Subject: Robots to carry shelves to the picker

Hello,

We rent warehouse equipment to mail-order firms. We need a low mobile robot that drives under a loaded shelf, lifts it and carries it to a picking station, and we would take 300 a year. They change site often, temporary staff use them and they get knocked. Damaged outer covers must come off with hand tools, and a robot with a dead battery must still roll by hand.

A loaded shelf weighs up to 1,000 kg. When carried, its centre of gravity is up to 1.3 m above the floor and up to 100 mm off the middle. The shelf is 950 mm square, with four corner legs, 860 mm clear between them both ways. Its flat underside, 700 mm square, is 365 mm above the floor. The feet must rise at least 20 mm, and the robot must be able to turn under the raised shelf while the shelf keeps its heading. A 40 mm code label sits in the middle of each underside; others on the floor mark the route.

We want 1.4 m/s empty and 0.7 m/s loaded, a full lift within 3 s, and a quarter turn of the shelf within 2.5 s. One charge should last an 8-hour shift. Our 48 V docks have power pins on the centreline, 103 and 127 mm above the floor, and data pins at 115 mm, 8 mm to each side. Our tail lifts allow 250 kg per robot.

The halls are dry and dusty. Floors are level, with joints and sills up to 5 mm. ISO 3691-4 applies.

The robot should cost less than EUR 12,000 to build. The maker is a sheet-metal and machining shop that welds its own frames. It can spend at most EUR 15,000 on tooling for any one part.

Regards,
Fleet purchasing

**Design reasoning**

## What the shelf asks for

The lift carries 1,000 kg plus about 55 kg of its own moving parts: 1,055 × 9.81 = 10,350 N. Three cases size the robot:

- **Load 100 mm forward in a stop of 0.8 m/s².** With the load's centre about 1 m above the lift, braking acts like another 82 mm of offset (0.8 / 9.81 × 1,000), so 182 mm in all.
- **Turning under the shelf.** The legs' inner corners are 860 × √2 / 2 = 608 mm from the middle. Everything must sweep inside that while the table turns back.
- **Uneven floor.** Both driven wheels must keep their grip.

## Layout choices

| Choice | Taken | Alternative | Why it loses |
|---|---|---|---|
| Drive | Two driven wheels, their axle under the table's centre | Four mecanum wheels | Four drives instead of two, against the cost aim |
| Floor contact | Each driven wheel on a rocker with a front caster | Six wheels on a rigid frame | Over a hollow a driven wheel hangs and loses grip |
| Lift | Three ball screws round an open middle | Scissor, 400 mm arms folded to 70 mm | Needs 10.35 kN / tan 10° = 59 kN sideways, and fills the cameras' place |
| Battery | LiFePO4, 19 kg | Lead-acid at half discharge | 2 × 1,360 Wh / 35 Wh/kg = 78 kg; the robot would weigh about 259 kg |
| Cover | Two vacuum-formed halves from one tool | Injection moulding | A tool for a part 760 mm wide costs far more than EUR 15,000 |

The body is 760 × 1,008 × 330 mm. Its widest sweep is at the front bumper's corners, 537 mm from the centre.

## Keeping grip under a tall load

The frame stands on two rear casters, 320 mm behind the axle, and on two hinges 230 mm ahead of it. Each hinge carries a rocker, which swings 3° each way: 230 × sin 3° = 12 mm at the wheel. A spring of 1,160 N presses each rocker down.

By estimate, a driven wheel then bears 1,550 N loaded. The loaded stop needs a friction of 1,200 × 0.8 / 3,100 = 0.3, and about 0.38 with the load low and 100 mm aft.

Pitching forward about the hinges, the load holds the frame down with 9,810 N × 0.13 m and tips it with 800 N × 1.23 m. With the frame's own weight and the springs counted, the factor is about 1.5. A front caster then sees about 3,550 N; it is rated at 400 kg, or 3,920 N.

Each hinge takes about 4.2 kN in that stop, and up to 5 kN if the load is off toward a corner, nearly all through its inner bush. The 25 mm pin bends at 5,000 × 16.8 / 1,526 = 55 MPa.

## Wheel drives

Rolling at 2% takes 235 N, or 12 Nm a wheel, against 44 Nm rated. Accelerating at 0.8 m/s² takes (960 + 235) / 2 × 0.1 = 60 Nm, against 120 Nm peak. The 20:1 reducer is rated at 130 Nm and 7 kN radial. At 3,000 rpm the 200 mm wheel runs at 1.57 m/s. The reducers reach into the dished wheels, which frees the middle for the cameras.

## Lifting level

One toothed belt joins three 25 × 5 screws on a 480 mm circle, so they stay in step unless it jumps a tooth. The motor needs 10,350 × 0.005 / (2π × 0.9 × 0.9 × 10) = 1.0 Nm of its 2.39 Nm. The gearbox gives 9 Nm of its 60 Nm. At 300 rpm the lift moves 25 mm/s.

The front screw's worst load is 9,810 / 3 × (1 + 182 / 120) + 180 = 8.4 kN. The platform is 18.6 mm steel; just ahead of the slewing ring it sees 8,400 × 80 / (212 × 18.6² / 6) = 55 MPa.

Three 25 mm posts in bronze bushes take side loads. Screws and posts stand in six round seats, milled in one set-up after welding and stress relief, so their axes are parallel. Nuts and bushes are tightened only when they have centred themselves.

## Turning the shelf

A 1,000 kg shelf 950 mm square has about 150 kg m². Reaching 60°/s in 0.7 s takes 150 × 1.5 = 225 Nm. A 400 W motor gives 1.27 × 280 × 0.85 = 300 Nm through a 40:1 gearbox and an 18-tooth pinion on a 126-tooth ring. The four-point slewing ring takes thrust and a tilting moment of 9.81 kN × 0.182 m = 1.8 kNm. Its middle is open, so a fixed camera reads the shelf's label through a window. No wiring goes to the table.

## Materials and processes at 300 a year

| Pieces | Material | Process, and what it asks |
|---|---|---|
| Frame, rockers | S235 | Laser-cut and welded; tenons locate the hinge lugs |
| Platform | S235 | Laser-cut, ground, bored in one set-up |
| Table plate | 6061-T6 | Laser-cut, recesses routed; about 11 kg, where steel would be 31 |
| Hinge pins, guide posts | C45 | Turned, hardened, ground, chromed |
| Bushes | Phosphor bronze | Turned in one chucking |
| Pinion | 16MnCr5 | Hobbed, case-hardened |
| Hubs, tyres | 6061-T6, TPU | Turned; tread moulded on |
| Brackets | S235 | Laser-cut, most of them bent |
| Electronics trays, troughs, button panels | 5052-H32 | Laser-cut; troughs bent, panels rolled |
| Shell halves | ABS | Vacuum-formed; 1.5° draft and round edges |
| Lenses, charging socket | PC, PA6-GF30 | Small injection moulds; even walls |
| Table pads | NBR | Die-cut from strip |

Motors, gearboxes, screws, bearings, slewing ring, casters, battery, most electronics, scanner and contact edges are bought. Three of the four motors are alike.

## Stopping, and getting cables past the wheels

The front scanner guards forward travel. Contact edges back it up: from 0.3 m/s a stop takes 1.5 + 9 + 22.5 = 33 mm, and the front edge stands 41 mm ahead of the lamps. Reverse is only for docking and for backing off a sill, at 0.1 m/s.

Cables between the front and the rear pass the wheels in two side troughs, and some cross over the battery. Lift-bay leads run low, under the belt. The table motor's leads hang in a slack loop between two clips.

## Assembly and service

1. Weld, stress-relieve, mill and coat the frame; fit rear casters and cameras.
2. Pin on the rockers; fit springs, lift drive, screws, posts, wheel drives and belt.
3. Lower the platform, complete with slewing ring, onto posts and nuts.
4. Add battery, trays and harness, then the wired shells, and the table last.

Each shell half comes off endwise after six screws and one plug, with the table in place. A key switch at the front releases the wheel brakes. With a dead battery, a 24 V hand pack plugs in beside it.

## Check against the brief

The model below still lacks the screw brakes, the softer wheel brakes with the deeper front edge and slower reverse that they need, the stronger casters and the detection of people behind a carried shelf; it can't be released without all four.

| Target | Verdict |
|---|---|
| 1,000 kg, tall and off centre | Drives hold by calculation, as does the platform: 55 MPa against a yield of about 225 MPa. Casters missed with the load off toward a corner: by estimate, a hard start or stop then passes their 3,920 N. All four must have a higher rating, to be worked out for that case, and may need more room to swivel. Screw nuts, their bearings and slewing ring to be tested |
| Under and between the legs | Met: 330 under 365 mm; 764 over screw heads in 860 mm; the 680 mm table fits the 700 mm underside |
| Feet up 20 mm | Met: 390 − 365 = 25 mm |
| Turn under the shelf | Met: 537 in 608 mm |
| 1.4 and 0.7 m/s | Met: 1.57 and 0.8 m/s |
| Lift in 3 s | Met: 60 / 25 = 2.4 s, and about 2.6 s with its ramps |
| Quarter turn in 2.5 s | Met: 2.2 s |
| 8 hours | To be tested: 1,440 Wh / 170 W = 8.5 h, with a new battery and before what the screw brakes and rear detection draw |
| 250 kg | About 200 kg by estimate; to be weighed |
| Dock pins | Met: contacts at 103, 127 and 115 mm |
| Code labels | Reading to be tested |
| 5 mm sills | Rolling, to be tested; loaded from rest, missed |
| Covers off with hand tools; rolls by hand | Covers met: six screws and one plug a half. Rolling takes 200 × 9.81 × 0.02 = 39 N plus the drag of the geared motors, so the push is to be measured; a dead battery needs the hand pack |
| Dusty halls, knocks, temporary staff | To be tested: bearings are sealed, screw nuts have wipers and no fan draws dust in, but neither the shells' strength under knocks nor use by new staff is shown |
| ISO 3691-4 | Missed while people behind a carried shelf go undetected and a light, tall shelf can tip on the spring brakes alone; the rest to be tested |
| EUR 12,000; tooling limit | Not costed; the shared shell tool, flat laser-cut parts, two wheel drives and single lift belt serve them |

Weak spots, of which I accept only the last:

- **Sills from rest.** At a 5 mm step the two 75 mm front casters together need 0.58 × 4,200 = 2,400 N; the tyres grip about 1,550 N. Loaded, the robot climbs about 2 mm from rest, so at a higher sill it backs off and takes it rolling. Wheels that climb 5 mm would be about 160 mm across, too big for this low body. Nothing guards the shelf's legs as it backs: the shelf is 950 mm wide, the rear contact edge 720 mm. The robot must detect people behind it over the shelf's full width. Question to the buyer: is backing off acceptable?
- **One belt holds the load.** Ball screws run backward and have no brakes of their own. The belt's pull is 8.2 Nm / 31.8 mm = 260 N. If it tears, the shelf drops on whatever is under its feet. Each screw must get a spring brake that also closes when the belt fails, and holds well over 8,400 × 0.005 / 2π = 6.7 Nm, as it must also catch a load already falling; that costs room and current.
- **Braking without power.** On the spring brakes alone the pitching factor falls to about 1.2 with the full load, and a front caster sees about 3,730 N. A light shelf fares worse: with 200 kg, as tall and as far forward, the same brakes slow it at about 2 m/s². Its weight then holds with 255 Nm, the frame and springs with about 200 Nm, and the factor is 455 / (200 × 2 × 1.23) = 0.9. The wheels' spring brakes must be softer, so that the factor stays at 1.5 with every load: the 200 kg shelf may slow at no more than about 1.2 m/s², and the full load then slows at about 0.5 m/s². Their torque has to be worked out for this; the scanner's field must allow for the longer stop, and the lift motor, so far alike, must keep a brake that holds its load. The contact edges fall short too: at 0.5 m/s² the full load needs 1.5 + 6 + 40 = 48 mm from 0.2 m/s, against 41 mm in front, and 1.5 + 3 + 10 = 15 mm from 0.1 m/s, against 13 mm behind. The front edge must be deeper, and reverse slower.
- **Battery changes are slow.** Rear shell, strap, bumper rail, socket and stop come off first.

design.py (build123d, millimetres) builds the pieces and their assembly, and ends with product, the parts list, where each made piece names the folder of its shop programs. Its other words: bodies: what moves as one, the first standing still; joins: how the copies of a body hold; joints: a tree, each at 0 in the pose drawn; stops: copies that meet at the end of a range; couples: gears, screws, belts and cables; rolls: how it runs on the floor; springs: their two ends; cables: drawn only; order: each copy with the way it comes from, and how far; show: about six seconds of the product at work; along: threaded on before the wire is fixed; carries: the load of its use; yearly: how many are made in a year; spec: the ratings, loads, sizes and flows of such a product; drives: what moves each axis; tools: tool points with their payload. Part 1 of 4:

FILE: design.py
"""Shelf-lifting warehouse robot: two driven wheels, a ball-screw lift and a turntable, for 1,000 kg."""
import math
from functools import cache

from build123d import *


sin, cos, tan = (lambda a, f=f: f(math.radians(a)) for f in (math.sin, math.cos, math.tan))


def polar(r, a):
    return r * cos(a), r * sin(a)


def circle_of(n, d, start=0, at=(0, 0)):
    """n points on a bolt circle."""
    return [(at[0] + d / 2 * cos(start + 360 * k / n), at[1] + d / 2 * sin(start + 360 * k / n)) for k in range(n)]


def four(dx, dy, at=(0, 0)):
    """The corners of a dx by dy pattern."""
    return [(at[0] + i * dx / 2, at[1] + j * dy / 2) for j in (-1, 1) for i in (1, -1)]


def pair(x, y=0):
    return [(x, y), (-x, y)]


def row(n, step, y):
    return [((k - (n - 1) / 2) * step, y) for k in range(n)]


def shifted(points, *places):
    return [(x + u, y + v) for u, v in places for x, y in points]


# Threads: pitch, clearance hole, cap head, hexagon key, nut across flats
METRIC = {3: (0.5, 3.4, 5.5, 2.5, 5.5), 4: (0.7, 4.5, 7, 3, 7), 5: (0.8, 5.5, 8.5, 4, 8), 6: (1, 6.6, 10, 5, 10), 8: (1.25, 9, 13, 6, 13), 10: (1.5, 11, 16, 8, 16)}
PITCH, CLEAR = ({d: row[k] for d, row in METRIC.items()} for k in (0, 1))
SINK = 2.24  # ISO 10642 head over thread diameter
LEAD_IN = 0.5
EDGE_BREAK = 0.4  # on the cut edges that a hand meets
SHEET, PLATE = 3.04, 9.53

# Body; it travels along y, and its charging end is toward -y
WIDTH, HEIGHT = 760, 330
GROUND, BASE_T = 25, PLATE
BASE_TOP = GROUND + BASE_T
SHELL_T, DRAFT, SHELL_GAP = 2.6, 1.5, 1  # wall and split between the halves
CHEEK_APEX, CHEEK_R, WALL_APEX, WALL_R = 474, 560, 458, 650
END_Y = CHEEK_R - CHEEK_APEX
DECK_Z, DECK_APEX, DECK_R, DECK_HALF = 326.5, 418, 570, 335
CORNER_R, DECK_EDGE_R, SHOULDER_R, CREASE_R = 22, 14, 10, 20
COLLAR_R, COLLAR_Z, COLLAR_DRAFT, COLLAR_EDGE_R = 362, 328, 10, 8
FLANK_FOOT, FLANK_CREST, FLANK_TOE = (128, 56), (191, 195), 90  # the cheek's inner flank: (x, z), and x where it meets the wall
CHEEK_TOP, BROW, BLEND_R, BLEND_X = 147, 21, 12, 300
SKIRT_Z, TRIM_R = 55, 3.5  # the router leaves round corners in the lamp notches
PANEL_ANGLE, PANEL_T, PANEL_LAND, PANEL_CORNER = 27, 1.52, 8, 6
PANEL = [(152, 108), (339, 108), (339, 185), (195, 185)]
BUTTON_Z, BUTTON_X, STOP_X, KEY_X, BUTTON_HOLE = 147, 206, 258, 308, 22.3
LENS = [(143, 54), (358, 54), (358, 80), (155, 80)]
LENS_PROUD, LENS_WALL, LENS_FLANGE, LENS_GAP, LENS_EDGE_R = 3, 2.2, 6, 0.8, 2.8
LENS_ROOT_R, LENS_ROOM_R = LENS_WALL / 2, 1.8  # inside corners
LAMP_BOARD, LAMP_HOLES, LAMP_DEPTH, BOARD_T = (186, 16), pair(86), 17, 1.6
SOCKET_W, SOCKET_TOP, SOCKET_CORNER, SOCKET_WALL = 136, 154, 10, 3
SOCKET_FRONT, SOCKET_DEPTH = -450, 33
SOCKET_BACK = SOCKET_FRONT + SOCKET_DEPTH
SOCKET_SCREWS, SOCKET_BOSSES, SOCKET_BOSS_L = pair(78, -428), four(108, 70, (0, 103)), 8
POWER_PINS, SIGNAL_PINS, TERMINAL_T = [(0, 127), (0, 103)], pair(8, 115), 1
# Charging contacts by thread: head, its dimple, neck, neck across flats, stud, start of the ribs beside the terminal
CONTACT = {6: (11, 5, 9, 7, 17, 9), 3: (6, 2.5, 5, 3.6, 11, 4.5)}
CONTACT_HEAD, CONTACT_DIMPLE, CONTACT_NECK, TERMINAL_RIB = 5, 2, 1.9, 1.6
SCAN_SLOT, SCAN_Z = (250, 28), 164
# A contact edge switches after 1.5, and braking starts 30 ms later. The rear one leads the lamps by 13, and a loaded stop from 0.1 m/s takes 11.
# The front one leads them by 41, and a stop from creep speed takes 33, empty or loaded.
RAIL_R, BUMPER_DEPTH, BUMPER_TOP, BUMPER_ARC = 544, 32, 53, 79
FRONT_BUMPER_DEPTH = 60
LENGTH = 2 * (RAIL_R - END_Y) + BUMPER_DEPTH + FRONT_BUMPER_DEPTH
RAIL_TAB, RAIL_TAB_ANGLES = 24, (-37, -12, 12, 37)
RAIL_SCREW_R = RAIL_R - SHEET - RAIL_TAB / 2
RAIL_SCREWS = [(end * RAIL_SCREW_R * sin(a), end * (END_Y - RAIL_SCREW_R * cos(a))) for end in (1, -1) for a in RAIL_TAB_ANGLES]
BRACKET_Y, BRACKET_X, BRACKET_Z, CLINCH_HOLE = (-270, -110, 110, 270), 355, 64, 6.4
SEAM_Y, SEAM_Z, SEAM_STRIP, SEAM_STRIP_Z = 40, 250, (30, 132, 2), 146
SHELL_HOLES = [(BRACKET_Y[0], BRACKET_Z), (BRACKET_Y[1], BRACKET_Z), (-SEAM_Y, SEAM_Z)]

# Frame
SIDE_X, SIDE_TOP, SIDE_CROWN, SIDE_REAR, SIDE_FRONT = 260, 178, 205, -252, 190
SIDE_OUT = SIDE_X + PLATE
RIB_T, RIB_Y, FRONT_RIB_Y, RIB_LOW, RIB_HIGH = 7.94, 58, 176, 84, 118
TIE_RIB_X = 76  # it leaves 46 behind the lift motor, which is clear of its gearbox after 35
NOSE_RIB_X, NOSE_RIB_END = (TIE_RIB_X, -60), 368
FLOOR_WINDOW, WHEEL_NOTCH, LIFTING_EYES = 96, (270, 184), four(690, 610)
BUMPER_NOTCH, BASE_CORNER_R = 2 * LENS[1][0] + 2, 1.5
TENON, TENON_L, TENON_PLAY = 30, 8, 0.2
CASTER_X, CASTER_Y, CASTER_H, CASTER_D, CASTER_TRAIL, CASTER_ROOM = 210, 320, 100, 75, 20, 136
FRONT_CASTER_X, FRONT_CASTER_Y = 166, 350  # as far forward as they can swivel inside the bumper rail
CASTERS = pair(CASTER_X, -CASTER_Y) + pair(FRONT_CASTER_X, FRONT_CASTER_Y)
CASTER_PLATE, CASTER_PLATE_T, CASTER_HOLES = (104, 80), 8, four(84, 56)
BRIDGE_T, BRIDGE_SPAN = 7.94, 160
# Each side has a sub-frame of its own: a rocker with a drive wheel and a front caster, so that either wheel follows a hollow alone.
# The frame stands on the two hinges and the rear casters, and presses on each rocker with a spring of 1,160 N. Each drive wheel bears 670 N empty and 1,550 N loaded.
# The loaded quick stop, 0.8 m/s2, needs a friction of 0.30, and 0.38 with the load low and 100 aft. Under 1,000 kg whose centre is 1.3 m high and 100 forward,
# it leaves the frame a factor of 1.5 against pitching, and puts 3,550 N on a 400 kg front caster.
HINGE_X, HINGE_Y, HINGE_Z, HINGE_D, HINGE_BUSH_D, SWING = 235, 230, 75, 25, 32, 3
TUBE_D, TUBE_L, HINGE_BUSH_L, BUSH_FLANGE, END_PLAY = 45, 118, 20, 3, 0.5
ARM_X, INNER_ARM_X, ARM_T = 277, 180, 12.7
LUG_GAP = TUBE_L + 2 * (BUSH_FLANGE + END_PLAY)
LUG_X, LUG_TENON_Y = (HINGE_X + LUG_GAP / 2, HINGE_X - LUG_GAP / 2 - PLATE), HINGE_Y - 6
LUG_OUT, LUG_TOP = LUG_X[0] + PLATE, HINGE_Z + 25
KEEPER_SCREWS, PIN_GROOVE = [(HINGE_Y - 24, HINGE_Z + dz) for dz in (-12, 12)], 19
PIN_GROOVE_W = 3.5  # the keeper's sheet may run 0.15 thick, and still has 0.3 of play
BEAM_W, BEAM_END_W, BEAM_X, BEAM_T = 86, 52, (111, 296), 12.7
BEAM_TOP = CASTER_H + BEAM_T
SPRINGS, SPRING_D, SPRING_WIRE, SPRING_COILS, SPRING_FITTED, SPRING_FREE = pair(318, 135), 44, 7, 5, 66, 78
PERCH_W, PERCH_Z = 56, 69
PERCH_TOP = PERCH_Z + ARM_T
POST_D, POST_NECK, POST_THREAD, CAP_D, CAP_RIM, CAP_T = 31, 18, 18, 28, 46, 5
DROOP_Z = HINGE_Z + (PERCH_Z - HINGE_Z) / cos(SWING) - (HINGE_Y - SPRINGS[0][1] + POST_D / 2 - LEAD_IN) * tan(SWING)
BUMP_Z = HINGE_Z + (PERCH_TOP - HINGE_Z) / cos(SWING) + (HINGE_Y - SPRINGS[0][1] + CAP_D / 2 - LEAD_IN) * tan(SWING)
NIPPLE_THREAD, EYE_THREAD = 4.5, 9

# Servo motors: flange, pilot, bolt circle, screw, shaft, key, shaft length, lengths of case, brake and encoder
SERVO = {750: (80, 70, 90, 5, 19, 6, 35, 98, 36, 26), 400: (60, 50, 70, 4, 14, 5, 30, 80, 32, 23)}
SERVO_FLANGE = 8

# Wheel drives
TRACK, WHEEL_D, WHEEL_W, TREAD, WEB = 640, 200, 50, 8, 12
AXLE_Z = WHEEL_D / 2
DRIVE_OUT = ARM_X + ARM_T
REDUCER_D, REDUCER_PILOT, REDUCER_FLANGE, REDUCER_HOLES, REDUCER_IN, REDUCER_OUT = 100, 110, 10, circle_of(8, 130, 22.5), 50, 40
ARM_AXLE, ARM_FIXING = (-HINGE_Y, AXLE_Z - HINGE_Z), [(-295, 25), (-140, 25), (60, 38)]
HUB_HOLES, HUB_PILOT = circle_of(6, 60), 40
HUB_X = DRIVE_OUT + REDUCER_OUT
WHEEL_RATIO = 20

# Turntable
TABLE_D, PAD_BORE, OPENING, TABLE_GAP = 680, 390, 185, 4
PAD_T, PAD_SEAM, TABLE_ANGLE = 5, 2, 3
TABLE_T, TABLE_BORE = 12.7, OPENING + 9
DOWEL_HOLE, DOWEL_SLOT = 8.03, (11, 8.06)  # one dowel locates; the other clocks in a radial slot, which takes 1.5 of pitch error each way
TABLE_TOP = HEIGHT - PAD_T
TABLE_Z = TABLE_TOP - TABLE_T
TABLE_SKIRT_H, TABLE_SKIRT_T = 52, 2.66
INNER_RING_HOLES = circle_of(6, 280)
WELL_T, WELL_DEPTH, WELL_FLOOR, WELL_FLANGE, WELL_HOLE, WELL_BEND = 1.21, 58, 120, 212, 84, 4
# Slewing ring and its drive
SLEW_H, SLEW_RING_H, SLEW_BORE, SLEW_SPIGOT, SLEW_RACE = 56, 44, 272, 278, 320
SLEW_INNER_HOLES, SLEW_OUTER_HOLES, SLEW_DOWELS = circle_of(12, 298, 15), circle_of(12, 344, 15), circle_of(2, 344)
MODULE, RING_TEETH, PINION_TEETH, FACE, BACKLASH = 3, 126, 18, 30, 0.15
PINION_ANGLE, PINION_W, PINION_BORE, TABLE_RATIO = 30, FACE + 4, 16, 40
PINION_AT = polar(MODULE * (RING_TEETH + PINION_TEETH) / 2, PINION_ANGLE)
PINION_Z = TABLE_Z - SLEW_RING_H - 2
HOME_AT = polar(206, 9)
LOOP_CLIP = polar(285, 47.5)

# Lift
STROKE, OVERRUN, LEAD, LIFT_RATIO = 60, 1, 5, 10
PLATFORM_T = 18.6
PLATFORM_RIM = [(3, 222, 14), (21, 266, 25), (38, 284, 25), (54, 309, 8), (56, 290, 8), (41, 259, 12), (48, 186, 20), (76, 186, 20), (82, 280, 30), (117, 308, 25),
                (133, 186, 20), (152, 186, 150), (174, 186, 150), (196, 186, 20), (202, 278, 30), (231, 300, 25), (243, 262, 20), (251, 186, 20), (270, 186, 150),
                (289, 186, 20), (297, 262, 20), (309, 300, 25), (338, 278, 30), (346, 186, 14)]  # angle, radius, corner
PLATFORM_TOP = TABLE_Z - SLEW_H
PLATFORM_Z = PLATFORM_TOP - PLATFORM_T
SCREWS, GUIDES = circle_of(3, 480, 90), [polar(250, a) for a in (114, 232, 308)]
SCREW_D, JOURNAL, NUT_D, NUT_L, NUT_FLANGE, FLANGE_HOLES, NUT_RING_HOLES = 25, 20, 40, 51, (62, 10), circle_of(4, 51, 45), circle_of(2, 51)  # DIN 69051 flange
NUT_RING_D, NUT_RING_T, ACCESS_HOLE = 66, 7.94, 12
BEARING_D, BEARING_W, BEARING_Z, CLIP_T, CLIP_GROOVE = 47, 14, 108, 1.75, (49.5, 1.85)  # 7204, with a DIN 472 ring
BEARING_TOP, LOCK_NUT_H = BEARING_Z + 2 * BEARING_W, 9.6
SCREW_END = BEARING_Z - 11
FOOT_T, PEDESTAL_HOLES, COLUMN_HOLES = 13, circle_of(4, 77, 45), circle_of(4, 56, 45)
# Pedestals and columns stand in six round seats, milled in one set-up after welding and kept free of paint, so all six axes are parallel
PEDESTAL_SEAT, COLUMN_SEAT, SEAT_DEPTH, SEAT_PLAY = 89, 72, 2, 0.15
SEAT_Z = BASE_TOP - SEAT_DEPTH
BUSH_FLOAT = 0.4  # lets each guide bush find its post before its screws are tightened
GUIDE_D, GUIDE_PLAY, GUIDE_SEAT, GUIDE_BUSH_D, GUIDE_BUSH_L, GUIDE_SPIGOT, GREASE_GROOVE = 25, 0.12, 50, 36, 50, 38, (26.5, 4)
COLUMN_TOP, GUIDE_TOP = PLATFORM_Z - GUIDE_BUSH_L - OVERRUN, PLATFORM_Z + STROKE + OVERRUN
WASHER_D, WASHER_T, END_THREAD = 31, 6, 14
PULLEY_Z, PULLEY_W, PULLEY_TEETH, PULLEY_D = 154, 30, 40, 62.5  # HTD 5M
BELT_W, BELT_T, IDLER_D, PULLEY_FLANGE = 20, 2.2, 64, 1.5  # steel cords want 60 or more on the belt's back
BELT_Z = PULLEY_Z + PULLEY_W - PULLEY_FLANGE - 1 - BELT_W / 2
LIFT_AT, IDLER_AT = (-195, 121), (-136, 164)  # a pitch length of 1540; the belt wraps the drive pulley by 12 teeth, and the idler by 82 degrees
GEARBOX_Z, GEARBOX_BRACKET_T, GEARBOX_LAND = 136, 6.35, 51
STAND_X, STAND_T, STAND_TAPS = (-186, -LUG_X[1], -127), 12.7, (-179, -165)
STAND_Y = (FRONT_RIB_Y + RIB_T, RIB_Y - STAND_T)
STAND_SCREWS = [(x, y + STAND_T / 2) for y in STAND_Y for x in STAND_TAPS]
IDLER_FOOT, IDLER_FOOT_T, IDLER_TRAVEL, IDLER_H = 26, 12.7, 10, 47
IDLER_Z = GEARBOX_Z + GEARBOX_BRACKET_T
JACK_AT, JACK_TIP, JACK_L = (IDLER_AT[0], GEARBOX_Z - IDLER_FOOT_T / 2), IDLER_AT[1] + IDLER_FOOT / 2, 30
JACK_ROOM, JACK_RELIEF = 14, 6  # the gearbox bracket steps back over the jack screw's lock nut, for a socket or spanner
# Right-angle gearboxes: body, pilot, bolt circle, screw, drop to the motor's axis, reach to its face, shaft, key, shoulder, shaft end
GEARBOX = {750: (90, 80, 100, 6, 54, 65, JOURNAL, 6, PULLEY_Z - GEARBOX_Z, PULLEY_Z + PULLEY_W - 1 - GEARBOX_Z),
           400: (62, 50, 70, 5, 62, 48, PINION_BORE, 5, PINION_Z - PLATFORM_Z, PINION_Z + PINION_W - 1 - PLATFORM_Z)}
KEY_L = 22
FLAG_H, FLAG_SCREWS = 13, [(-196, -164), (-212, -164)]
LIMIT_FACE, LIMIT_Y, LIMIT_Z = 258, SCREWS[1][1], (PLATFORM_Z - FLAG_H + 1, PLATFORM_Z + STROKE - 3)  # the flag trips each 1 before its end of the stroke
LIMIT_L, HOME_L, HOME_FACE = 30, 60, TABLE_Z - 6
LIMIT_SCREWS = [(LIMIT_Y, z) for z in (135, 165)]

# Electrics
BATTERY, BATTERY_Y, BATTERY_TRAY_T = (226, 208, 195), -272, 2.66
BATTERY_TOP = BASE_TOP + BATTERY_TRAY_T + BATTERY[2]
STRAP_T, STRAP_W, STRAP_Y, STRAP_SCREWS, BATTERY_STOP_SCREWS = 1.9, 84, -283, pair(131, -254), pair(55, 121)
BATTERY_STOP_TAPS = [(x, BATTERY_Y + end * y) for end in (1, -1) for x, y in BATTERY_STOP_SCREWS]
CAMERA_Z, CAMERA_BRIDGE_W, CAMERA_BRIDGE_SCREWS = 165, 70, pair(22, 66)
CAMERA_EARS, RING_HOLES, RING_STANDOFF, LIGHT_RING = pair(22), circle_of(2, 64, 45), 55, (78, 34)
SCANNER_AT, SCANNER_Z, SCANNER_EARS, SCANNER_FEET = (0, 410), 92, pair(37), pair(68)
REAR_POSTS, REAR_POST_L = [(-60, -28), (-60, 28), (26, 23)], 60
REAR_TRAY_Z = CASTER_H + BRIDGE_T + REAR_POST_L
REAR_TRAY = [(139, -358), (308, -358), (333, -342), (333, -243), (139, -243)]
FRONT_POSTS, FRONT_POST_L = pair(101, 393) + pair(310, 277), 150
FRONT_TRAY_Z = BASE_TOP + FRONT_POST_L
REAR_DECK_POST_L, FRONT_DECK_POST_L, DECK_POST_STUD, BUFFER_H, BUFFER_STUD = 130, 115, 12, 8, 20
DRIVER, DRIVER_HOLES = (130, 80, 32), four(120, 56)
WHEEL_DRIVER_AT, TRAY_DRIVERS = (-200, 108), pair(172, 334)
COMPUTER, COMPUTER_HOLES, COMPUTER_AT = (186, 100, 50), four(174, 70), (0, 346)
SAFETY, SAFETY_HOLES, SAFETY_AT = (80, 56, 44), pair(35), (282, 318)
SPEAKER_HOLES, SPEAKER_AT, ANTENNAS = pair(29), (-274, 346), pair(62, 416)
CONTACTORS, CONTACTOR_HOLES = [(264, -268), (264, -332)], pair(30)
FUSE_AT, BUS_AT, RAIL_HOLES = (200, -299), (172, -299), [(0, -48), (0, 48)]
PRECHARGE, TERMINAL_BOX, RESISTOR, BOX_EARS = (92, 28, 24), (92, 32, 20), (92, 44, 22), pair(41)
PRECHARGE_AT, REAR_BOX_AT, FRONT_BOX_AT, RESISTORS = (317, -291), (-316, -291), (-285, 304), pair(338, -200)
RELEASE_RELAY, RELEASE_AT, RELEASE_SOCKETS = (92, 40, 28), (0, -104), row(5, 14, 0)
JUNCTION, JUNCTION_Z = (24, 80, 18), 235
CONVERTER, CONVERTER_AT = (104, 62, 34), (-188, -299)
PANEL_BOARD, PANEL_BOARD_AT, BOARD_STANDOFF = (68, 104), (-262, -299), 12
PANEL_BOARD_HOLES = four(PANEL_BOARD[0] - 10, PANEL_BOARD[1] - 10)
PANEL_PLUGS = {"supply": (26, 30), "link": (0, 44), "start": (26, -30), "lift": (26, -16), "reset": (26, -2), "speaker": (0, -45), **{f"lamp {k + 1}": (-26, 20 * k - 30) for k in range(4)}}
LAMP_PLUG, RING_PLUG = -70, 31
EAR_T, TRAY_T = 3, 4.76
TROUGH_Z, TROUGH_X, TROUGH_HALF, TROUGH_LEG_HALF, TROUGH_SCREWS = 219, 284, 220, 96, pair(80, 195)
CABLE_CLAMP, CABLE_CLAMPS, STRAP_CLAMPS = (76, 8), [p for y in (-200, 0, 200) for p in pair(325, y)], pair(70, STRAP_Y)
CABLE_CLIP, CLIP_EAR_T, SIDE_CLIP, TIE_CLIP, NOSE_CLIP, TRAY_CLIP = (28, 8), 3.5, (-190, 140), (130, 76), (260, 76), (284, 304)
BUSHINGS, BUSHING_D = pair(135, 392), 28
DRIVER_SOCKETS, COMPUTER_SOCKETS, CONVERTER_SOCKETS = row(7, 15, -26), row(12, 13.4, -36), row(6, 14, -20)
SAFETY_SOCKETS, BUS_SOCKETS, FUSE_SOCKETS = [p for y in (-18, 0, 18) for p in row(4, 14, y)], row(6, 14, 0), row(3, 30, 0)
PRECHARGE_SOCKETS, BOX_SOCKETS, RESISTOR_SOCKETS = row(3, 24, 0), row(5, 14, -8) + row(5, 14, 8), [(-24, 0)]
JUNCTION_SOCKETS = [(side * JUNCTION[0] / 2, y) for side in (1, -1) for y, _ in row(4, 18, 0)]
BUS, FUSE, END_EARS, TURNED_EARS = (106, 24, 26), (106, 26, 30), [p[::-1] for p in RAIL_HOLES], [p[::-1] for p in BOX_EARS]
BATTERY_SOCKETS, BATTERY_HANDLE, BATTERY_HANDLE_Z = row(8, 26, 175), (150, 32), 135

# Tapped holes of the plates, by thread
SEAT_TAPS = {8: shifted(COLUMN_HOLES, *GUIDES), 6: shifted(PEDESTAL_HOLES, *SCREWS)}
BASE_TAPS = {8: LIFTING_EYES,
             6: [p for y in BRACKET_Y for p in pair(BRACKET_X, y)] + STRAP_SCREWS + FRONT_POSTS + BATTERY_STOP_TAPS,
             5: SOCKET_SCREWS + shifted(SCANNER_FEET, SCANNER_AT) + RAIL_SCREWS,
             4: shifted(TURNED_EARS, *RESISTORS) + shifted(BOX_EARS, RELEASE_AT)}
SIDE_TAPS = {5: LIMIT_SCREWS + TROUGH_SCREWS, 4: shifted([p[::-1] for p in DRIVER_HOLES], WHEEL_DRIVER_AT) + [SIDE_CLIP]}
RIB_TAPS = {5: CAMERA_BRIDGE_SCREWS}
FRONT_TRAY_TAPS = {4: shifted(DRIVER_HOLES, *TRAY_DRIVERS) + shifted(COMPUTER_HOLES, COMPUTER_AT) + shifted(SAFETY_HOLES, SAFETY_AT) + shifted(SPEAKER_HOLES, SPEAKER_AT) + shifted(BOX_EARS, FRONT_BOX_AT)}
POWER_TRAY_TAPS = {4: shifted(CONTACTOR_HOLES, *CONTACTORS) + shifted(RAIL_HOLES, FUSE_AT, BUS_AT) + shifted(TURNED_EARS, PRECHARGE_AT)}
SIGNAL_TRAY_TAPS = {4: shifted(RAIL_HOLES, CONVERTER_AT) + shifted(TURNED_EARS, REAR_BOX_AT), 3: shifted(PANEL_BOARD_HOLES, PANEL_BOARD_AT)}
CAMERA_TAPS = circle_of(4, 2 * CAMERA_EARS[0][0]) + RING_HOLES + [(-x, y) for x, y in RING_HOLES]
BRIDGE_TAPS = [p for x, y in REAR_POSTS for p in pair(x, y)]

UP, DOWN = (Align.CENTER, Align.CENTER, Align.MIN), (Align.CENTER, Align.CENTER, Align.MAX)


# ---------------------------------------------------------------- sketches and features that many pieces share
def outline(points, plane=Plane.XY, corner=fillet):
    """A polygon of (x, y) or (x, y, size of its corner)."""
    flat = [p[:2] for p in points]
    turn = sum(a[0] * b[1] - a[1] * b[0] for a, b in zip(flat, flat[1:] + flat[:1]))
    with BuildSketch(plane) as s:
        Polygon(*(flat if turn > 0 else flat[::-1]), align=None)
        for x, y, size in (p for p in points if len(p) == 3):
            corner(s.vertices().sort_by_distance((x, y, 0))[0], size)
    return s.sketch


def half_section(*points):
    """The section of a round piece: (diameter, z) or (diameter, z, chamfer)."""
    return outline([(p[0] / 2, *p[1:]) for p in points], Plane.XZ, chamfer)


def bent(points, t, r, plane=Plane.XZ):
    """The section of a bent sheet: one face runs through the points, and the metal lies to its left."""
    line = [Vector(p) for p in points]
    left = [Vector(0, 0, 1).cross(b - a).normalized() for a, b in zip(line, line[1:])]
    near, far = [], []
    for p, m, n in zip(line, left[:1] + left, left + left[-1:]):
        q, turn = p + (m + n) * (t / (1 + m.dot(n))), m.cross(n).Z
        radii = [(), ()] if abs(turn) < 1e-6 else [(r + t,), (r,)] if turn > 0 else [(r,), (r + t,)]
        near.append((p.X, p.Y, *radii[0]))
        far.append((q.X, q.Y, *radii[1]))
    return outline(near + far[::-1], plane)


def holes(points, d, plane=Plane.XY, depth=None):
    """Holes square to the plane: right through, or so deep under it."""
    with Locations([plane * Pos(*p) for p in points]):
        Cylinder(d / 2, depth or 2 * LENGTH, align=DOWN if depth else Align.CENTER, mode=Mode.SUBTRACT)


def countersunk(points, d, plane):
    holes(points, CLEAR[d], plane)
    with Locations([plane * Pos(*p) for p in points]):
        Cone(d / 2, SINK * d / 2, (SINK - 1) * d / 2, align=DOWN, mode=Mode.SUBTRACT)


def blind_thread(d, depth, plane):
    """A tapped hole on the plane's origin, with its tap drill four pitches deeper."""
    holes([(0, 0)], d, plane, depth)
    holes([(0, 0)], round(d - PITCH[d] + 0.01, 1), plane, depth + 4 * PITCH[d])


def level(z, up=1):
    return Plane((0, 0, z), x_dir=(1, 0, 0), z_dir=(0, 0, up))


def key_seat(d, w, z):
    """DIN 6885 seat on the +x side of a shaft."""
    with BuildSketch(Plane((d / 2 - 0.6 * w, 0, z), x_dir=(0, 0, 1), z_dir=(1, 0, 0))) as s:
        SlotOverall(KEY_L, w)
    return s.sketch


def keyway_reach(d, w):
    return d / 2 + (w - 0.4) / 2


def keyway(d, w):
    """DIN 6885 keyway right through a hub, on its +x side."""
    Box(keyway_reach(d, w), w, LENGTH, align=(Align.MIN, Align.CENTER, Align.CENTER), mode=Mode.SUBTRACT)


def gear(teeth, plane=Plane.XY):
    """Involute teeth of 20 degrees, with one tooth on +x."""
    pitch = MODULE * teeth / 2
    base, root, tip = pitch * cos(20), pitch - 1.25 * MODULE, pitch + MODULE
    unrolled = lambda r: math.degrees(math.tan(a := math.acos(min(base / r, 1))) - a)
    half = lambda r: 90 / teeth - math.degrees(BACKLASH / 4 / pitch) + unrolled(pitch) - unrolled(r)
    radii = [max(base, root), (max(base, root) + tip) / 2, tip]
    with BuildLine() as tooth:
        for side in (-1, 1):
            ThreePointArc(*[polar(r, side * half(r)) for r in radii])
            if base > root:
                Line(polar(root, side * half(root)), polar(base, side * half(base)))
        ThreePointArc(polar(tip, -half(tip)), (tip, 0), polar(tip, half(tip)))
        ThreePointArc(polar(root, half(root)), polar(root, 180 / teeth), polar(root, 360 / teeth - half(root)))
    return plane * Face(Wire([e.rotate(Axis.Z, 360 * k / teeth) for k in range(teeth) for e in tooth.edges()]))


# ---------------------------------------------------------------- shell, panels and lamps
def end_axis(apex, radius):
    """The leaning axis of a round end wall whose foot reaches y = -apex."""
    return Plane((0, radius - apex, BASE_TOP), x_dir=(1, 0, 0), z_dir=(0, sin(DRAFT), cos(DRAFT)))


def on_end(x, z, apex=CHEEK_APEX, radius=CHEEK_R):
    """The point of the rear cheek (or wall) at that width and height."""
    return Vector(x, radius - apex - math.sqrt(radius**2 - x**2) / cos(DRAFT) + (z - BASE_TOP) * tan(DRAFT), z)


def cheek_plane(x, z):
    """Touches the rear cheek at that width and height: x runs along it, y up and z outward."""
    axis, at = end_axis(CHEEK_APEX, CHEEK_R), on_end(x, z)
    out = at - axis.origin - axis.z_dir * (at - axis.origin).dot(axis.z_dir)
    return Plane(at, x_dir=axis.z_dir.cross(out), z_dir=out)


@cache
def cheek(t):
    """The raised facet that carries the right rear panel and lamp, t under the skin."""
    foot, crest, toe = on_end(*FLANK_FOOT), on_end(*FLANK_CREST), on_end(FLANK_TOE, FLANK_FOOT[1], WALL_APEX, WALL_R)
    flank = Plane(foot, z_dir=(crest - foot).cross(toe - foot))
    axis, r, top = end_axis(CHEEK_APEX, CHEEK_R), CHEEK_R - t, CHEEK_TOP - t * tan(BROW / 2)
    with BuildPart() as p:
        with BuildSketch(Plane(axis.origin, x_dir=-axis.y_dir, z_dir=(-1, 0, 0))) as s:
            Polygon((r - 40, -50), (r, -50), (r, top), (r - 24, top + 24 / tan(BROW)), (r - 40, top + 24 / tan(BROW)), align=None)
            fillet(s.vertices().sort_by_distance((r, top, 0))[0], CREASE_R - t)
        revolve(axis=Axis(axis.origin, axis.z_dir), revolution_arc=37)
        split(bisect_by=flank.offset(-t), keep=Keep.BOTTOM)
        facet = min(p.faces(), key=lambda f: (f.normal_at() - flank.z_dir).length)
        fillet([e for e in facet.edges() if e.geom_type != GeomType.LINE and math.hypot(*tuple(axis.to_local_coords(e @ 0.5))[:2]) > r - 30], CREASE_R - 4 - t)
    return p.part


@cache
def skin(t=0.0):
    """The rear half of the body as one solid, t under its outer face; it runs on past the rim and the split."""
    low, deep = BASE_TOP - 12, 80
    with BuildPart() as cap:
        with BuildSketch(Plane.YZ):
            edge = -DECK_APEX + t * tan(22.5)
            Polygon((DECK_R - DECK_APEX, low), (DECK_R - DECK_APEX, DECK_Z - t), (edge, DECK_Z - t), (edge - deep, DECK_Z - t - deep), (edge - deep, low), align=None)
        revolve(axis=Axis((0, DECK_R - DECK_APEX, 0), (0, 0, 1)))
    with BuildPart() as p:
        with BuildSketch(Plane.XZ.offset(-20)):
            side, edge = lambda z: WIDTH / 2 - t / cos(DRAFT) - (z - BASE_TOP) * tan(DRAFT), DECK_HALF - t * tan(22.5)
            knee = DECK_Z - t - (side(DECK_Z - t) - edge) / (1 - tan(DRAFT))
            right = [(side(low), low), (side(knee), knee), (edge, DECK_Z - t)]
            Polygon(*right, *[(-x, z) for x, z in right[::-1]], align=None)
        extrude(amount=LENGTH)
        add(cap.part.rotate(Axis((0, DECK_R - DECK_APEX, 0), (0, 0, 1)), 180), mode=Mode.INTERSECT)
        for apex, radius in ((CHEEK_APEX, CHEEK_R), (WALL_APEX, WALL_R)):
            with Locations(end_axis(apex, radius)):
                Cylinder(radius - t, 4 * HEIGHT, mode=Mode.INTERSECT)
        fillet([e for e in p.edges() if abs((e % 0.5).Z) > 0.9 and abs(e.center().X) > DECK_HALF and e.center().Y < 0], CORNER_R - t)
        fillet([e for e in p.edges() if 0.3 < abs((e % 0.5).Z) < 0.8 and e.length > 30 and e.center().Y < 0], CORNER_R + 10 - t)
        fillet([e for e in p.edges() if e.center().Z > DECK_Z - t - 0.01 and e.center().Y < 0], DECK_EDGE_R - t)
        upright = [f for f in p.faces() if abs(f.normal_at().Z) < 0.1 and f.center().Y < 0]
        fillet([e for f in upright for e in f.edges() if e.center().Z > DECK_Z - deep], SHOULDER_R - t)
        add([cheek(t), cheek(t).mirror(Plane.YZ)])
        with BuildSketch(Plane.YZ) as s:
            rim = COLLAR_R - t * tan(45 - COLLAR_DRAFT / 2)
            Polygon((0, COLLAR_Z - 44), (rim + (44 - t) * tan(COLLAR_DRAFT), COLLAR_Z - 44), (rim, COLLAR_Z - t), (0, COLLAR_Z - t), align=None)
            fillet(s.vertices().sort_by_distance((rim, COLLAR_Z, 0))[0], COLLAR_EDGE_R - t)
        revolve(axis=Axis.Z)
        with Locations((0, 10, low + 2)):
            Box(2 * WIDTH, LENGTH, 2 * HEIGHT, align=(Align.CENTER, Align.MAX, Align.MIN), mode=Mode.INTERSECT)
        collar = [f for f in p.faces() if f.geom_type != GeomType.PLANE and all(abs(math.hypot(v.X, v.Y) - COLLAR_R + 3) < 13 for v in f.vertices())]
        rims = [e for f in collar for e in f.edges() if (e @ 0.5).Y < 0 and (e @ 0.5).Z < DECK_Z - t + 0.1]
        fillet([e for e in rims if rims.count(e) == 1], COLLAR_EDGE_R + t)
        # The cheeks blend into the wall, as far out as they stand clear of it
        zone = Solid.make_box(2 * BLEND_X, 160, 240, Plane((-BLEND_X, -CHEEK_APEX - 16, 10)))
        middle = (p.part & zone).solid()
        add(zone, mode=Mode.SUBTRACT)
        wall = middle.faces().filter_by(GeomType.CYLINDER).sort_by(SortBy.AREA)[-1]
        add(middle.fillet(BLEND_R + t, [e for e in wall.edges() if BASE_TOP < (e @ 0.5).Z < 240 and abs((e @ 0.5).X) < BLEND_X - 1]))
    return p.part


def inset(points, by):
    """The corners of a counter-clockwise polygon, moved in by so much."""
    line = [Vector(p) for p in points]
    inward = [Vector(0, 0, 1).cross(b - a).normalized() for a, b in zip(line, line[1:] + line[:1])]
    return [tuple(p + (m + n) * (by / (1 + m.dot(n))))[:2] for p, m, n in zip(line, inward[-1:] + inward, inward)]


def end_openings(rear):
    """What is routed out of a shell's end, seen along y: bumper and lamp notch, panel windows, socket or scanner slot."""
    (x0, z0), (x1, _), (_, z1), (x2, _) = inset(LENS, -LENS_GAP)
    slant = SHELL_T * tan(PANEL_ANGLE)
    right = [(x1, GROUND), (x1, z1, TRIM_R), (x2 - slant, z1, TRIM_R), (x0 - slant + (x2 - x0) * (SKIRT_Z - z0) / (z1 - z0), SKIRT_Z)]
    right += [(SOCKET_W / 2, SKIRT_Z), (SOCKET_W / 2, SOCKET_TOP, SOCKET_CORNER)] if rear else []
    window = [(*p, PANEL_CORNER) for p in inset(PANEL, PANEL_LAND)]
    flip = lambda points: [(-x, *rest) for x, *rest in points[::-1]]
    with BuildSketch() as s:
        add([outline(right + flip(right)), outline(window), outline(flip(window))])
        if not rear:
            with Locations((0, SCAN_Z)):
                RectangleRounded(*SCAN_SLOT, SOCKET_CORNER)
    return s.sketch


def wall_x(z, t=0):
    """Half the body's width at that height, t under the skin."""
    return WIDTH / 2 - t / cos(DRAFT) - (z - BASE_TOP) * tan(DRAFT)


def side_wall(side, y, z):
    """On the side wall's outer face, z pointing out."""
    return Plane((side * wall_x(z), y, z), x_dir=(0, side, 0), z_dir=(side * cos(DRAFT), 0, sin(DRAFT)))


@cache
def formed_shell():
    with BuildPart() as p:
        add(skin())
        add(skin(SHELL_T), mode=Mode.SUBTRACT)
        with Locations((0, -SHELL_GAP / 2, BASE_TOP + SHELL_GAP / 2)):
            Box(2 * WIDTH, LENGTH, 2 * HEIGHT, align=(Align.CENTER, Align.MAX, Align.MIN), mode=Mode.INTERSECT)
        holes([(0, 0)], TABLE_D + 2 * TABLE_GAP)
        for side in (1, -1):
            for y, z in SHELL_HOLES:
                holes([(0, 0)], CLEAR[5] + 0.5, side_wall(side, y, z).offset(1), SHELL_T + 2)
    return p.part


def shell(rear):
    with BuildPart() as p:
        add(formed_shell())
        extrude(Plane.XZ * end_openings(rear), LENGTH, dir=(0, -1, 0), mode=Mode.SUBTRACT)
    return p.part


def make_rear_shell():
    return shell(True)


def make_front_shell():  # from the rear shell's tool
    return shell(False)


def make_seam_strip():
    """Bonded into one half, it laps the split"""
    with BuildPart() as p:
        with BuildSketch():
            RectangleRounded(*SEAM_STRIP[:2], 5)
        extrude(amount=SEAM_STRIP[2])
    return p.part


def panel_plane(side):
    return cheek_plane(side * CHEEK_R * sin(PANEL_ANGLE), BUTTON_Z)


def button_plane(x):
    return cheek_plane(x, BUTTON_Z).offset(PANEL_T)


def seen_from(plane, points, side):
    """Points (x, z) of the right or left cheek, in a plane that touches it."""
    return [tuple(plane.to_local_coords(on_end(side * x, z)))[:2] for x, z in points][::side]


def under_cheek(proud, mode):
    """All that lies under the cheek's surface raised by so much, in a plane that touches the cheek."""
    with Locations((0, 0, -CHEEK_R)):
        Cylinder(CHEEK_R + proud, HEIGHT, rotation=(90, 0, 0), mode=mode)


def panel(side, controls):
    """A rolled panel, bonded on its cheek, with IEC 60947 holes for 22 mm controls."""
    with BuildPart() as p:
        extrude(outline([(*q, PANEL_CORNER) for q in seen_from(panel_plane(side), PANEL, side)]), 20, both=True)
        under_cheek(PANEL_T, Mode.INTERSECT)
        under_cheek(0, Mode.SUBTRACT)
        for x in controls:
            holes([(0, 0)], BUTTON_HOLE, Plane(panel_plane(side).location.inverse() * button_plane(side * x).location))
    return p.part


def make_right_panel():
    return panel(1, (BUTTON_X, STOP_X, KEY_X))


def make_left_panel():
    return panel(-1, (BUTTON_X, STOP_X))


def make_service_panel():
    """At the front, for the brake release's socket and key switch"""
    return panel(1, (BUTTON_X, STOP_X))


def lens_plane(side):
    middle = (math.asin(LENS[3][0] / CHEEK_R) + math.asin(LENS[2][0] / CHEEK_R)) / 2
    return cheek_plane(side * CHEEK_R * math.sin(middle), (LENS[0][1] + LENS[2][1]) / 2)


def lens_outside(side):
    """The lens with its bonding flange, still solid."""
    (x0, z0), (x1, _), (_, z1), (x2, _) = LENS
    flange = [(x0 - LENS_FLANGE - 2, z0 - 0.6), (x1 + LENS_FLANGE, z0 - 0.6), (x1 + LENS_FLANGE, z1 + LENS_FLANGE), (x2 - LENS_FLANGE, z1 + LENS_FLANGE)]
    drawn = lambda points: outline([(*q, TRIM_R) for q in seen_from(lens_plane(side), points, side)], level(-24))
    with BuildPart() as p:
        extrude(drawn(inset(flange, -LENS_WALL)), 30)
        under_cheek(-SHELL_T, Mode.INTERSECT)
        extrude(drawn(LENS), 30, taper=1)
        fillet(p.edges(Select.NEW), LENS_ROOT_R)
        under_cheek(LENS_PROUD, Mode.INTERSECT)
        fillet(p.faces().sort_by_distance((0, 0, LENS_PROUD))[0].edges(), LENS_EDGE_R)
        extrude(drawn(flange), 30, taper=1, mode=Mode.INTERSECT)
        under_cheek(-SHELL_T - LENS_WALL, Mode.SUBTRACT)
    return p.part


def lens(side):
    with BuildPart() as room:
        extrude(outline([(*q, LENS_ROOM_R) for q in inset(seen_from(lens_plane(side), LENS, side), LENS_WALL)], level(-24)), 30, taper=1)
        under_cheek(LENS_PROUD - LENS_WALL, Mode.INTERSECT)
        fillet(room.faces().sort_by_distance((0, 0, LENS_PROUD))[0].edges(), LENS_ROOT_R)
    with BuildPart() as bosses:
        with Locations([(x, y, -LAMP_DEPTH) for x, y in LAMP_HOLES]):
            Cone(2.9, 3.1, LAMP_DEPTH, align=UP)
        under_cheek(LENS_PROUD - LENS_WALL / 2, Mode.INTERSECT)
    with BuildPart() as p:
        add(lens_outside(side))
        add(room.part, mode=Mode.SUBTRACT)
        add(bosses.part)
        holes(LAMP_HOLES, 2.3, level(-LAMP_DEPTH, -1), 10)
    return p.part


def make_right_lens():
    return lens(1)


def make_left_lens():
    return lens(-1)


def socket_section(wall):
    half, low, top, r = SOCKET_W / 2 - 1 - wall, SKIRT_Z - SOCKET_WALL + wall, SOCKET_TOP - 1 - wall, SOCKET_CORNER - wall
    return outline([(-half, low, r - 5), (half, low, r - 5), (half, top, r), (-half, top, r)])


def socket_outside():
    """The charging socket with its screw bosses and a rib on each side of each terminal, still solid; z runs in from its mouth."""
    with BuildPart() as p:
        extrude(socket_section(0), SOCKET_DEPTH, taper=1.5)
        with Locations([(*at, SOCKET_DEPTH) for at in SOCKET_BOSSES]):
            Cone(3.3, 3.1, SOCKET_BOSS_L, align=UP)
        for d, pins in ((6, POWER_PINS), (3, SIGNAL_PINS)):
            start, aside = CONTACT[d][5], (1.1 * d + TERMINAL_RIB) / 2
            with BuildSketch(level(SOCKET_DEPTH)):
                with Locations([(x + math.copysign(start + 3 * d, x) / 2, z + dz) for x, z in pins for dz in (aside, -aside)]):
                    Rectangle(3 * d - start, TERMINAL_RIB)
            extrude(amount=d + 2, taper=1)
        holes(SOCKET_BOSSES, 2.3, level(SOCKET_DEPTH + SOCKET_BOSS_L), SOCKET_BOSS_L)
    return p.part


def contact_neck(d, play=0):
    """Two flats key a contact in the housing."""
    neck, flats = CONTACT[d][2:4]
    with BuildSketch() as s:
        Circle((neck + play) / 2)
        Rectangle(2 * neck, flats + play, mode=Mode.INTERSECT)
    return s.sketch


def make_socket_housing():
    with BuildPart() as p:
        add(socket_outside())
        extrude(socket_section(SOCKET_WALL), SOCKET_DEPTH - SOCKET_WALL, taper=1.5, mode=Mode.SUBTRACT)
        fillet(p.edges(Select.LAST).group_by(Axis.Z)[-1], 1.5)
        for d, pins in ((6, POWER_PINS), (3, SIGNAL_PINS)):
            neck = contact_neck(d, 0.1)
            with BuildSketch(level(SOCKET_DEPTH)):
                with Locations(pins):
                    add(neck)
            extrude(amount=-SOCKET_WALL, taper=-1, mode=Mode.SUBTRACT)
    return p.part


def make_socket_bracket():
    (x, y), back = SOCKET_SCREWS[0], SOCKET_BACK + SOCKET_BOSS_L + SHEET
    with BuildPart() as p:
        extrude(bent([(y - 10, BASE_TOP), (back, BASE_TOP), (back, SOCKET_BOSSES[2][1] + 8)], SHEET, 3.5, Plane.YZ), x + 10, both=True)
        with BuildSketch(Plane.XZ):
            with Locations((0, SOCKET_TOP)):
                RectangleRounded(84, 136, 8)
        extrude(amount=LENGTH, mode=Mode.SUBTRACT)
        holes(SOCKET_BOSSES, CLEAR[3], Plane.XZ)
        holes(SOCKET_SCREWS, CLEAR[5])
    return p.part


def contact(d, flats=True):
    head, dimple, neck, _, stud, _ = CONTACT[d]
    with BuildPart() as p:
        revolve(half_section((0, -stud), (d, -stud, PITCH[d] * 0.6), (d, 0), (head, 0), (head, CONTACT_HEAD, 1), (0, CONTACT_HEAD)), Axis.Z)
        if flats:
            extrude(contact_neck(d), -CONTACT_NECK)
        else:
            Cylinder(neck / 2, CONTACT_NECK, align=DOWN)
        holes([(0, 0)], dimple, level(CONTACT_HEAD), CONTACT_DIMPLE)
    return p.part


def make_power_contact():
    return contact(6)


def make_signal_contact():
    return contact(3)


def make_contact_edge(depth):
    """A bumper: a hollow EPDM safety edge, bent round the rail. Its switch strip lies in the nose, and the hollow behind is overtravel."""
    r, h = RAIL_R + depth, BUMPER_TOP - GROUND
    start = lambda a: Plane.XZ.rotated((0, 0, a - 90 - BUMPER_ARC / 2))
    with BuildPart() as p:
        revolve(outline([(RAIL_R, 0), (r - 2, 0, 2), (r - 2, 6, 1.5), (r - 6, 8, 1), (r, 12, 4), (r, h, 8), (RAIL_R, h)], start(0)), Axis.Z, BUMPER_ARC)
        revolve(outline([(RAIL_R + 3, 3, 2), (r - 9, 3, 2), (r - 7, h - 3, 2), (RAIL_R + 3, h - 3, 2)], start(0)), Axis.Z, BUMPER_ARC, mode=Mode.SUBTRACT)
        revolve(outline([(r - 3.5, 14), (r - 2, 14), (r - 2, h - 7), (r - 3.5, h - 7)], start(0)), Axis.Z, BUMPER_ARC, mode=Mode.SUBTRACT)
        Box(2 * LENS[1][0] + 4, 2 * LENGTH, h, align=UP, mode=Mode.INTERSECT)
    return p.part


def make_bumper_rail():
    with BuildPart() as p:
        with BuildSketch(Plane.XZ.rotated((0, 0, -90 - BUMPER_ARC / 2))):
            with Locations((RAIL_R, 0)):
                Rectangle(SHEET, BUMPER_TOP - BASE_TOP, align=(Align.MAX, Align.MIN))
        revolve(axis=Axis.Z, revolution_arc=BUMPER_ARC)
    return p.part


def make_rail_tab():
    """Screws a bumper rail to the base; with the rear rail off, the battery slides straight out"""
    with BuildPart() as p:
        with BuildSketch() as s:
            with Locations((0, -RAIL_TAB / 2)):
                Rectangle(RAIL_TAB, 2 * RAIL_TAB)
            fillet(s.vertices().group_by(Axis.Y)[-1], 5)
            with Locations((0, RAIL_SCREW_R)):
                Circle(RAIL_R - SHEET, mode=Mode.INTERSECT)
        extrude(amount=SHEET)
        holes([(0, 0)], CLEAR[5] + 1)
    return p.part


def bracket_face():
    return Plane(Pos(-BRACKET_X, 0, -BASE_TOP) * side_wall(1, 0, BRACKET_Z).offset(-SHELL_T).location)


def make_shell_bracket():
    x, high = WIDTH / 2 - SHELL_T / cos(DRAFT) - BRACKET_X, BRACKET_Z - BASE_TOP + 11
    with BuildPart() as p:
        extrude(bent([(-11, 0), (x, 0), (x - high * tan(DRAFT), high)], SHEET, 3.5), 15, both=True)
        holes([(0, 0)], CLEAR[6])
        holes([(0, 0)], CLINCH_HOLE, bracket_face())
    return p.part


# ---------------------------------------------------------------- welded frame and sub-frames
def tapped(table):
    for d, points in table.items():
        holes(points, d)

def base_plate(edge_break=0):
    with BuildPart() as p:
        with BuildSketch() as s:
            Rectangle(WIDTH, LENGTH)
            for y in (END_Y, -END_Y):
                with Locations((0, y)):
                    Circle(CHEEK_R, mode=Mode.INTERSECT)
            fillet([v for v in s.vertices() if abs(v.X) > WIDTH / 2 - 1], CORNER_R)
            for end in (1, -1):  # room for the bumpers
                with BuildSketch(mode=Mode.PRIVATE) as strip:
                    with Locations((0, -end * LENGTH / 2)):
                        Rectangle(BUMPER_NOTCH, LENGTH / 2)
                    with Locations((0, end * END_Y)):
                        Circle(RAIL_R, mode=Mode.SUBTRACT)
                add(strip.sketch, mode=Mode.SUBTRACT)
            with Locations(pair(WIDTH / 2)):
                RectangleRounded(WIDTH - 2 * WHEEL_NOTCH[0], WHEEL_NOTCH[1], 6, mode=Mode.SUBTRACT)
            with Locations((0, BATTERY_Y)):
                RectangleRounded(BATTERY[0] - 60, BATTERY[1] - 70, 20, mode=Mode.SUBTRACT)
            fillet([v for v in s.vertices() if abs(abs(v.X) - BUMPER_NOTCH / 2) < 0.01], BASE_CORNER_R)
            fillet([s.vertices().sort_by_distance((x, y, 0))[0] for x, y in four(WIDTH, WHEEL_NOTCH[1])], BASE_CORNER_R)
            with Locations([at for x in LUG_X for at in pair(x + PLATE / 2, LUG_TENON_Y)]):
                Rectangle(PLATE + TENON_PLAY, TENON + TENON_PLAY, mode=Mode.SUBTRACT)
        extrude(amount=BASE_T)
        holes([(0, 0)], FLOOR_WINDOW)
        holes(CASTERS, CASTER_ROOM)
        if edge_break:
            chamfer(p.edges().filter_by(Plane.XY), edge_break)
        holes(SCREWS, PEDESTAL_SEAT, level(BASE_T), SEAT_DEPTH)
        holes(GUIDES, COLUMN_SEAT, level(BASE_T), SEAT_DEPTH)
        countersunk([(x, -y) for x, y in SPRINGS], 8, level(0, -1))
        tapped(BASE_TAPS)
        tapped(SEAT_TAPS)
        if edge_break:  # the threads' mouths on the underside
            chamfer([e for e in p.faces().sort_by(Axis.Z)[0].edges() if e.is_closed and 2 * e.radius < CLEAR[8]], edge_break)
    return p.part


def make_base_plate():
    return base_plate(EDGE_BREAK)


def make_side_plate():
    """It arches over the swinging reducer; its tail reaches over the rear caster and bears on the bridge."""
    edge, seat = CASTER_PLATE[1] / 2 - CASTER_Y, CASTER_H + BRIDGE_T
    with BuildPart() as p:
        extrude(outline([(SIDE_REAR, BASE_TOP), (SIDE_FRONT, BASE_TOP), (SIDE_FRONT, RIB_HIGH + 8, 8), (100, SIDE_CROWN, 20), (-100, SIDE_CROWN, 20), (-150, SIDE_TOP, 20),
                         (-236, SIDE_TOP, 4), (-240, SIDE_TOP - 16, 6), (edge - 60, seat + 12, 4), (edge - 60, seat), (edge + 8, seat, 10), (SIDE_REAR, seat - 26, 20)]), PLATE)
        with BuildSketch():
            SlotCenterToCenter(2 * (AXLE_Z + HINGE_Y * sin(SWING)), REDUCER_D + 12, rotation=90)
        extrude(amount=PLATE, mode=Mode.SUBTRACT)
        tapped(SIDE_TAPS)
    return p.part


def make_cross_rib():
    right = [(SIDE_X - 7, BASE_TOP), (SIDE_X, BASE_TOP + 7), (SIDE_X, RIB_HIGH), (SIDE_X - 30, RIB_HIGH, 20), (110, RIB_LOW, 40)]
    with BuildPart() as p:
        extrude(outline(right + [(-x, *rest) for x, *rest in right[::-1]]), RIB_T)
        tapped(RIB_TAPS)
    return p.part


def make_nose_rib():
    y = FRONT_RIB_Y + RIB_T
    with BuildPart() as p:
        extrude(outline([(y, BASE_TOP + 7), (y + 7, BASE_TOP), (NOSE_RIB_END, BASE_TOP), (NOSE_RIB_END, RIB_LOW - 24, 6), (y + 80, RIB_LOW, 30), (y, RIB_LOW)]), RIB_T)
        holes([NOSE_CLIP], 4)
    return p.part


def make_tie_rib():
    """Leads the front screw's moment from the nose back to the middle rib; a driver passes through it to the lift motor's lower screws."""
    y0, y1 = RIB_Y + RIB_T, FRONT_RIB_Y
    with BuildPart() as p:
        extrude(outline([(y0, BASE_TOP, 7), (y1, BASE_TOP, 7), (y1, RIB_LOW), (y0, RIB_LOW)], corner=chamfer), RIB_T)
        holes([TIE_CLIP], 4)
        holes(shifted(servo_holes(750)[2:], (LIFT_AT[1], GEARBOX_Z - GEARBOX[750][4])), ACCESS_HOLE)
    return p.part


def stand_top(x):
    return Plane((x, GEARBOX_Z, STAND_T / 2), z_dir=(0, 1, 0))


def make_gearbox_stand():
    """The gearbox bracket lies on two of these. The front one reaches over a hinge lug, and holds the belt's jack screw."""
    (x0, x1, x2), chin = STAND_X, GEARBOX_Z - 24
    with BuildPart() as p:
        extrude(outline([(x1, BASE_TOP), (x2, BASE_TOP), (x2, GEARBOX_Z), (x0, GEARBOX_Z), (x0, chin, 4), (x1, LUG_TOP + 4, 4)]), STAND_T)
        holes([JACK_AT], 6)
        for x in STAND_TAPS:
            blind_thread(6, END_THREAD, stand_top(x))
    return p.part


def make_hinge_lug():
    """Its tenon stands in a slot of the base, which sets the gap between the two lugs of a hinge."""
    y0, y1 = FRONT_RIB_Y + RIB_T, HINGE_Y + 25
    with BuildPart() as p:
        extrude(outline([(y0, BASE_TOP + 7), (y0 + 7, BASE_TOP), (y1, BASE_TOP), (y1, LUG_TOP, 24), (y0, LUG_TOP)]), PLATE)
        with Locations((LUG_TENON_Y, BASE_TOP)):
            Box(TENON, 2 * TENON_L, PLATE, align=UP)
        holes([(HINGE_Y, HINGE_Z)], HINGE_D)
        holes(KEEPER_SCREWS, 5)
    return p.part


def make_caster_bridge():
    x, z = BRIDGE_SPAN / 2, BASE_TOP - CASTER_H
    with BuildPart() as p:
        extrude(bent([(-x, z), (-x, 0), (x, 0), (x, z)], BRIDGE_T, 12), CASTER_PLATE[1] / 2, both=True)
        holes(CASTER_HOLES, 8)
        holes(BRIDGE_TAPS, 6)
    return p.part


def make_caster_beam():
    """Its outer end is swept back, inside the shell's round nose."""
    (x0, x1), y = (x - FRONT_CASTER_X for x in BEAM_X), BEAM_W / 2
    with BuildPart() as p:
        extrude(outline([(x0, -y, 5), (x1, -y, 5), (x1, BEAM_END_W - y, 5), (-x0, y, 20), (x0, y, 5)]), BEAM_T)
        holes(CASTER_HOLES, 8)
    return p.part


def arm_nose(wide):
    """An arm's outline from under the hinge tube forward, onto the caster beam, which is so wide there, and back over it."""
    near = FRONT_CASTER_Y - BEAM_W / 2 - HINGE_Y
    far, seat = near + wide - 10, BEAM_TOP - HINGE_Z
    return [(15, -32, 30), (near, seat - BEAM_T - 10), (near, seat), (far, seat), (far, seat + 10, 4), (near - 4, seat + 24, 30)]


def make_swing_arm():
    (y, z), eye = ARM_AXLE, 74
    with BuildPart() as p:
        extrude(outline([(y - eye, z - eye, 70), (y + 27, z - eye, 60), (y + 65, -25, 40), *arm_nose(BEAM_END_W), (y + 110, 50, 100), (y + 20, z + eye, 60), (y - eye, z + eye, 70)]), ARM_T)
        holes([(0, 0)], TUBE_D + TENON_PLAY)
        holes([ARM_AXLE], REDUCER_PILOT)  # the motor comes out through it, on its reducer
        holes(shifted(REDUCER_HOLES, ARM_AXLE), 6)
        holes(ARM_FIXING, CLEAR[6])  # they hold it on the mill
        with Locations((SPRINGS[0][1] - HINGE_Y, PERCH_Z + ARM_T / 2 - HINGE_Z)):
            Box(TENON + TENON_PLAY, ARM_T + TENON_PLAY, ARM_T, align=UP, mode=Mode.SUBTRACT)
    return p.part


def make_inner_arm():
    with BuildPart() as p:
        extrude(outline([(-32, -32, 30), *arm_nose(BEAM_W), (-32, 22, 30)]), ARM_T)
        holes([(0, 0)], TUBE_D + TENON_PLAY)
    return p.part


def make_hinge_tube():
    """Joins the two arms of a rocker; the room between its bushes holds grease."""
    with BuildPart() as p:
        revolve(half_section((HINGE_BUSH_D, -TUBE_L / 2, 1), (TUBE_D, -TUBE_L / 2, LEAD_IN), (TUBE_D, TUBE_L / 2, LEAD_IN), (HINGE_BUSH_D, TUBE_L / 2, 1)), Axis.Z)
        holes([(0, 0)], 6, Plane.YZ.offset(TUBE_D / 2), TUBE_D / 2)
    return p.part


def make_spring_perch():
    root = DRIVE_OUT - SPRINGS[0][0]
    with BuildPart() as p:
        extrude(outline([(root, -PERCH_W / 2), (SPRING_D / 2 + 2, -PERCH_W / 2, 16), (SPRING_D / 2 + 2, PERCH_W / 2, 16), (root, PERCH_W / 2)]), ARM_T)
        with Locations((root, 0)):
            Box(2 * TENON_L, TENON, ARM_T, align=UP)
        holes([(0, 0)], POST_NECK + 4)
    return p.part


def make_hinge_bush():
    d, bore = HINGE_BUSH_D + 0.07, HINGE_D + 0.09  # pressing in closes the bore by 0.06, which leaves 0.07 of play on the pin
    with BuildPart() as p:
        revolve(half_section((bore, -BUSH_FLANGE, LEAD_IN), (40, -BUSH_FLANGE, LEAD_IN), (40, 0), (d, 0), (d, HINGE_BUSH_L, LEAD_IN), (bore, HINGE_BUSH_L, LEAD_IN)), Axis.Z)
    return p.part


def make_hinge_pin():
    d, long = HINGE_D - 0.04, LUG_GAP + 2 * PLATE + 1
    with BuildPart() as p:
        revolve(half_section((0, -long), (d, -long, 1), (d, 0), (PIN_GROOVE, 0), (PIN_GROOVE, PIN_GROOVE_W), (d, PIN_GROOVE_W), (d, 8, LEAD_IN), (0, 8)), Axis.Z)
    return p.part


def make_pin_keeper():
    with BuildPart() as p:
        with BuildSketch():
            with Locations((HINGE_Y - PIN_GROOVE / 2 - 0.1, HINGE_Z)):
                RectangleRounded(24, 42, 3, align=(Align.MAX, Align.CENTER))
        extrude(amount=SHEET)
        holes(KEEPER_SCREWS, CLEAR[5])
    return p.part
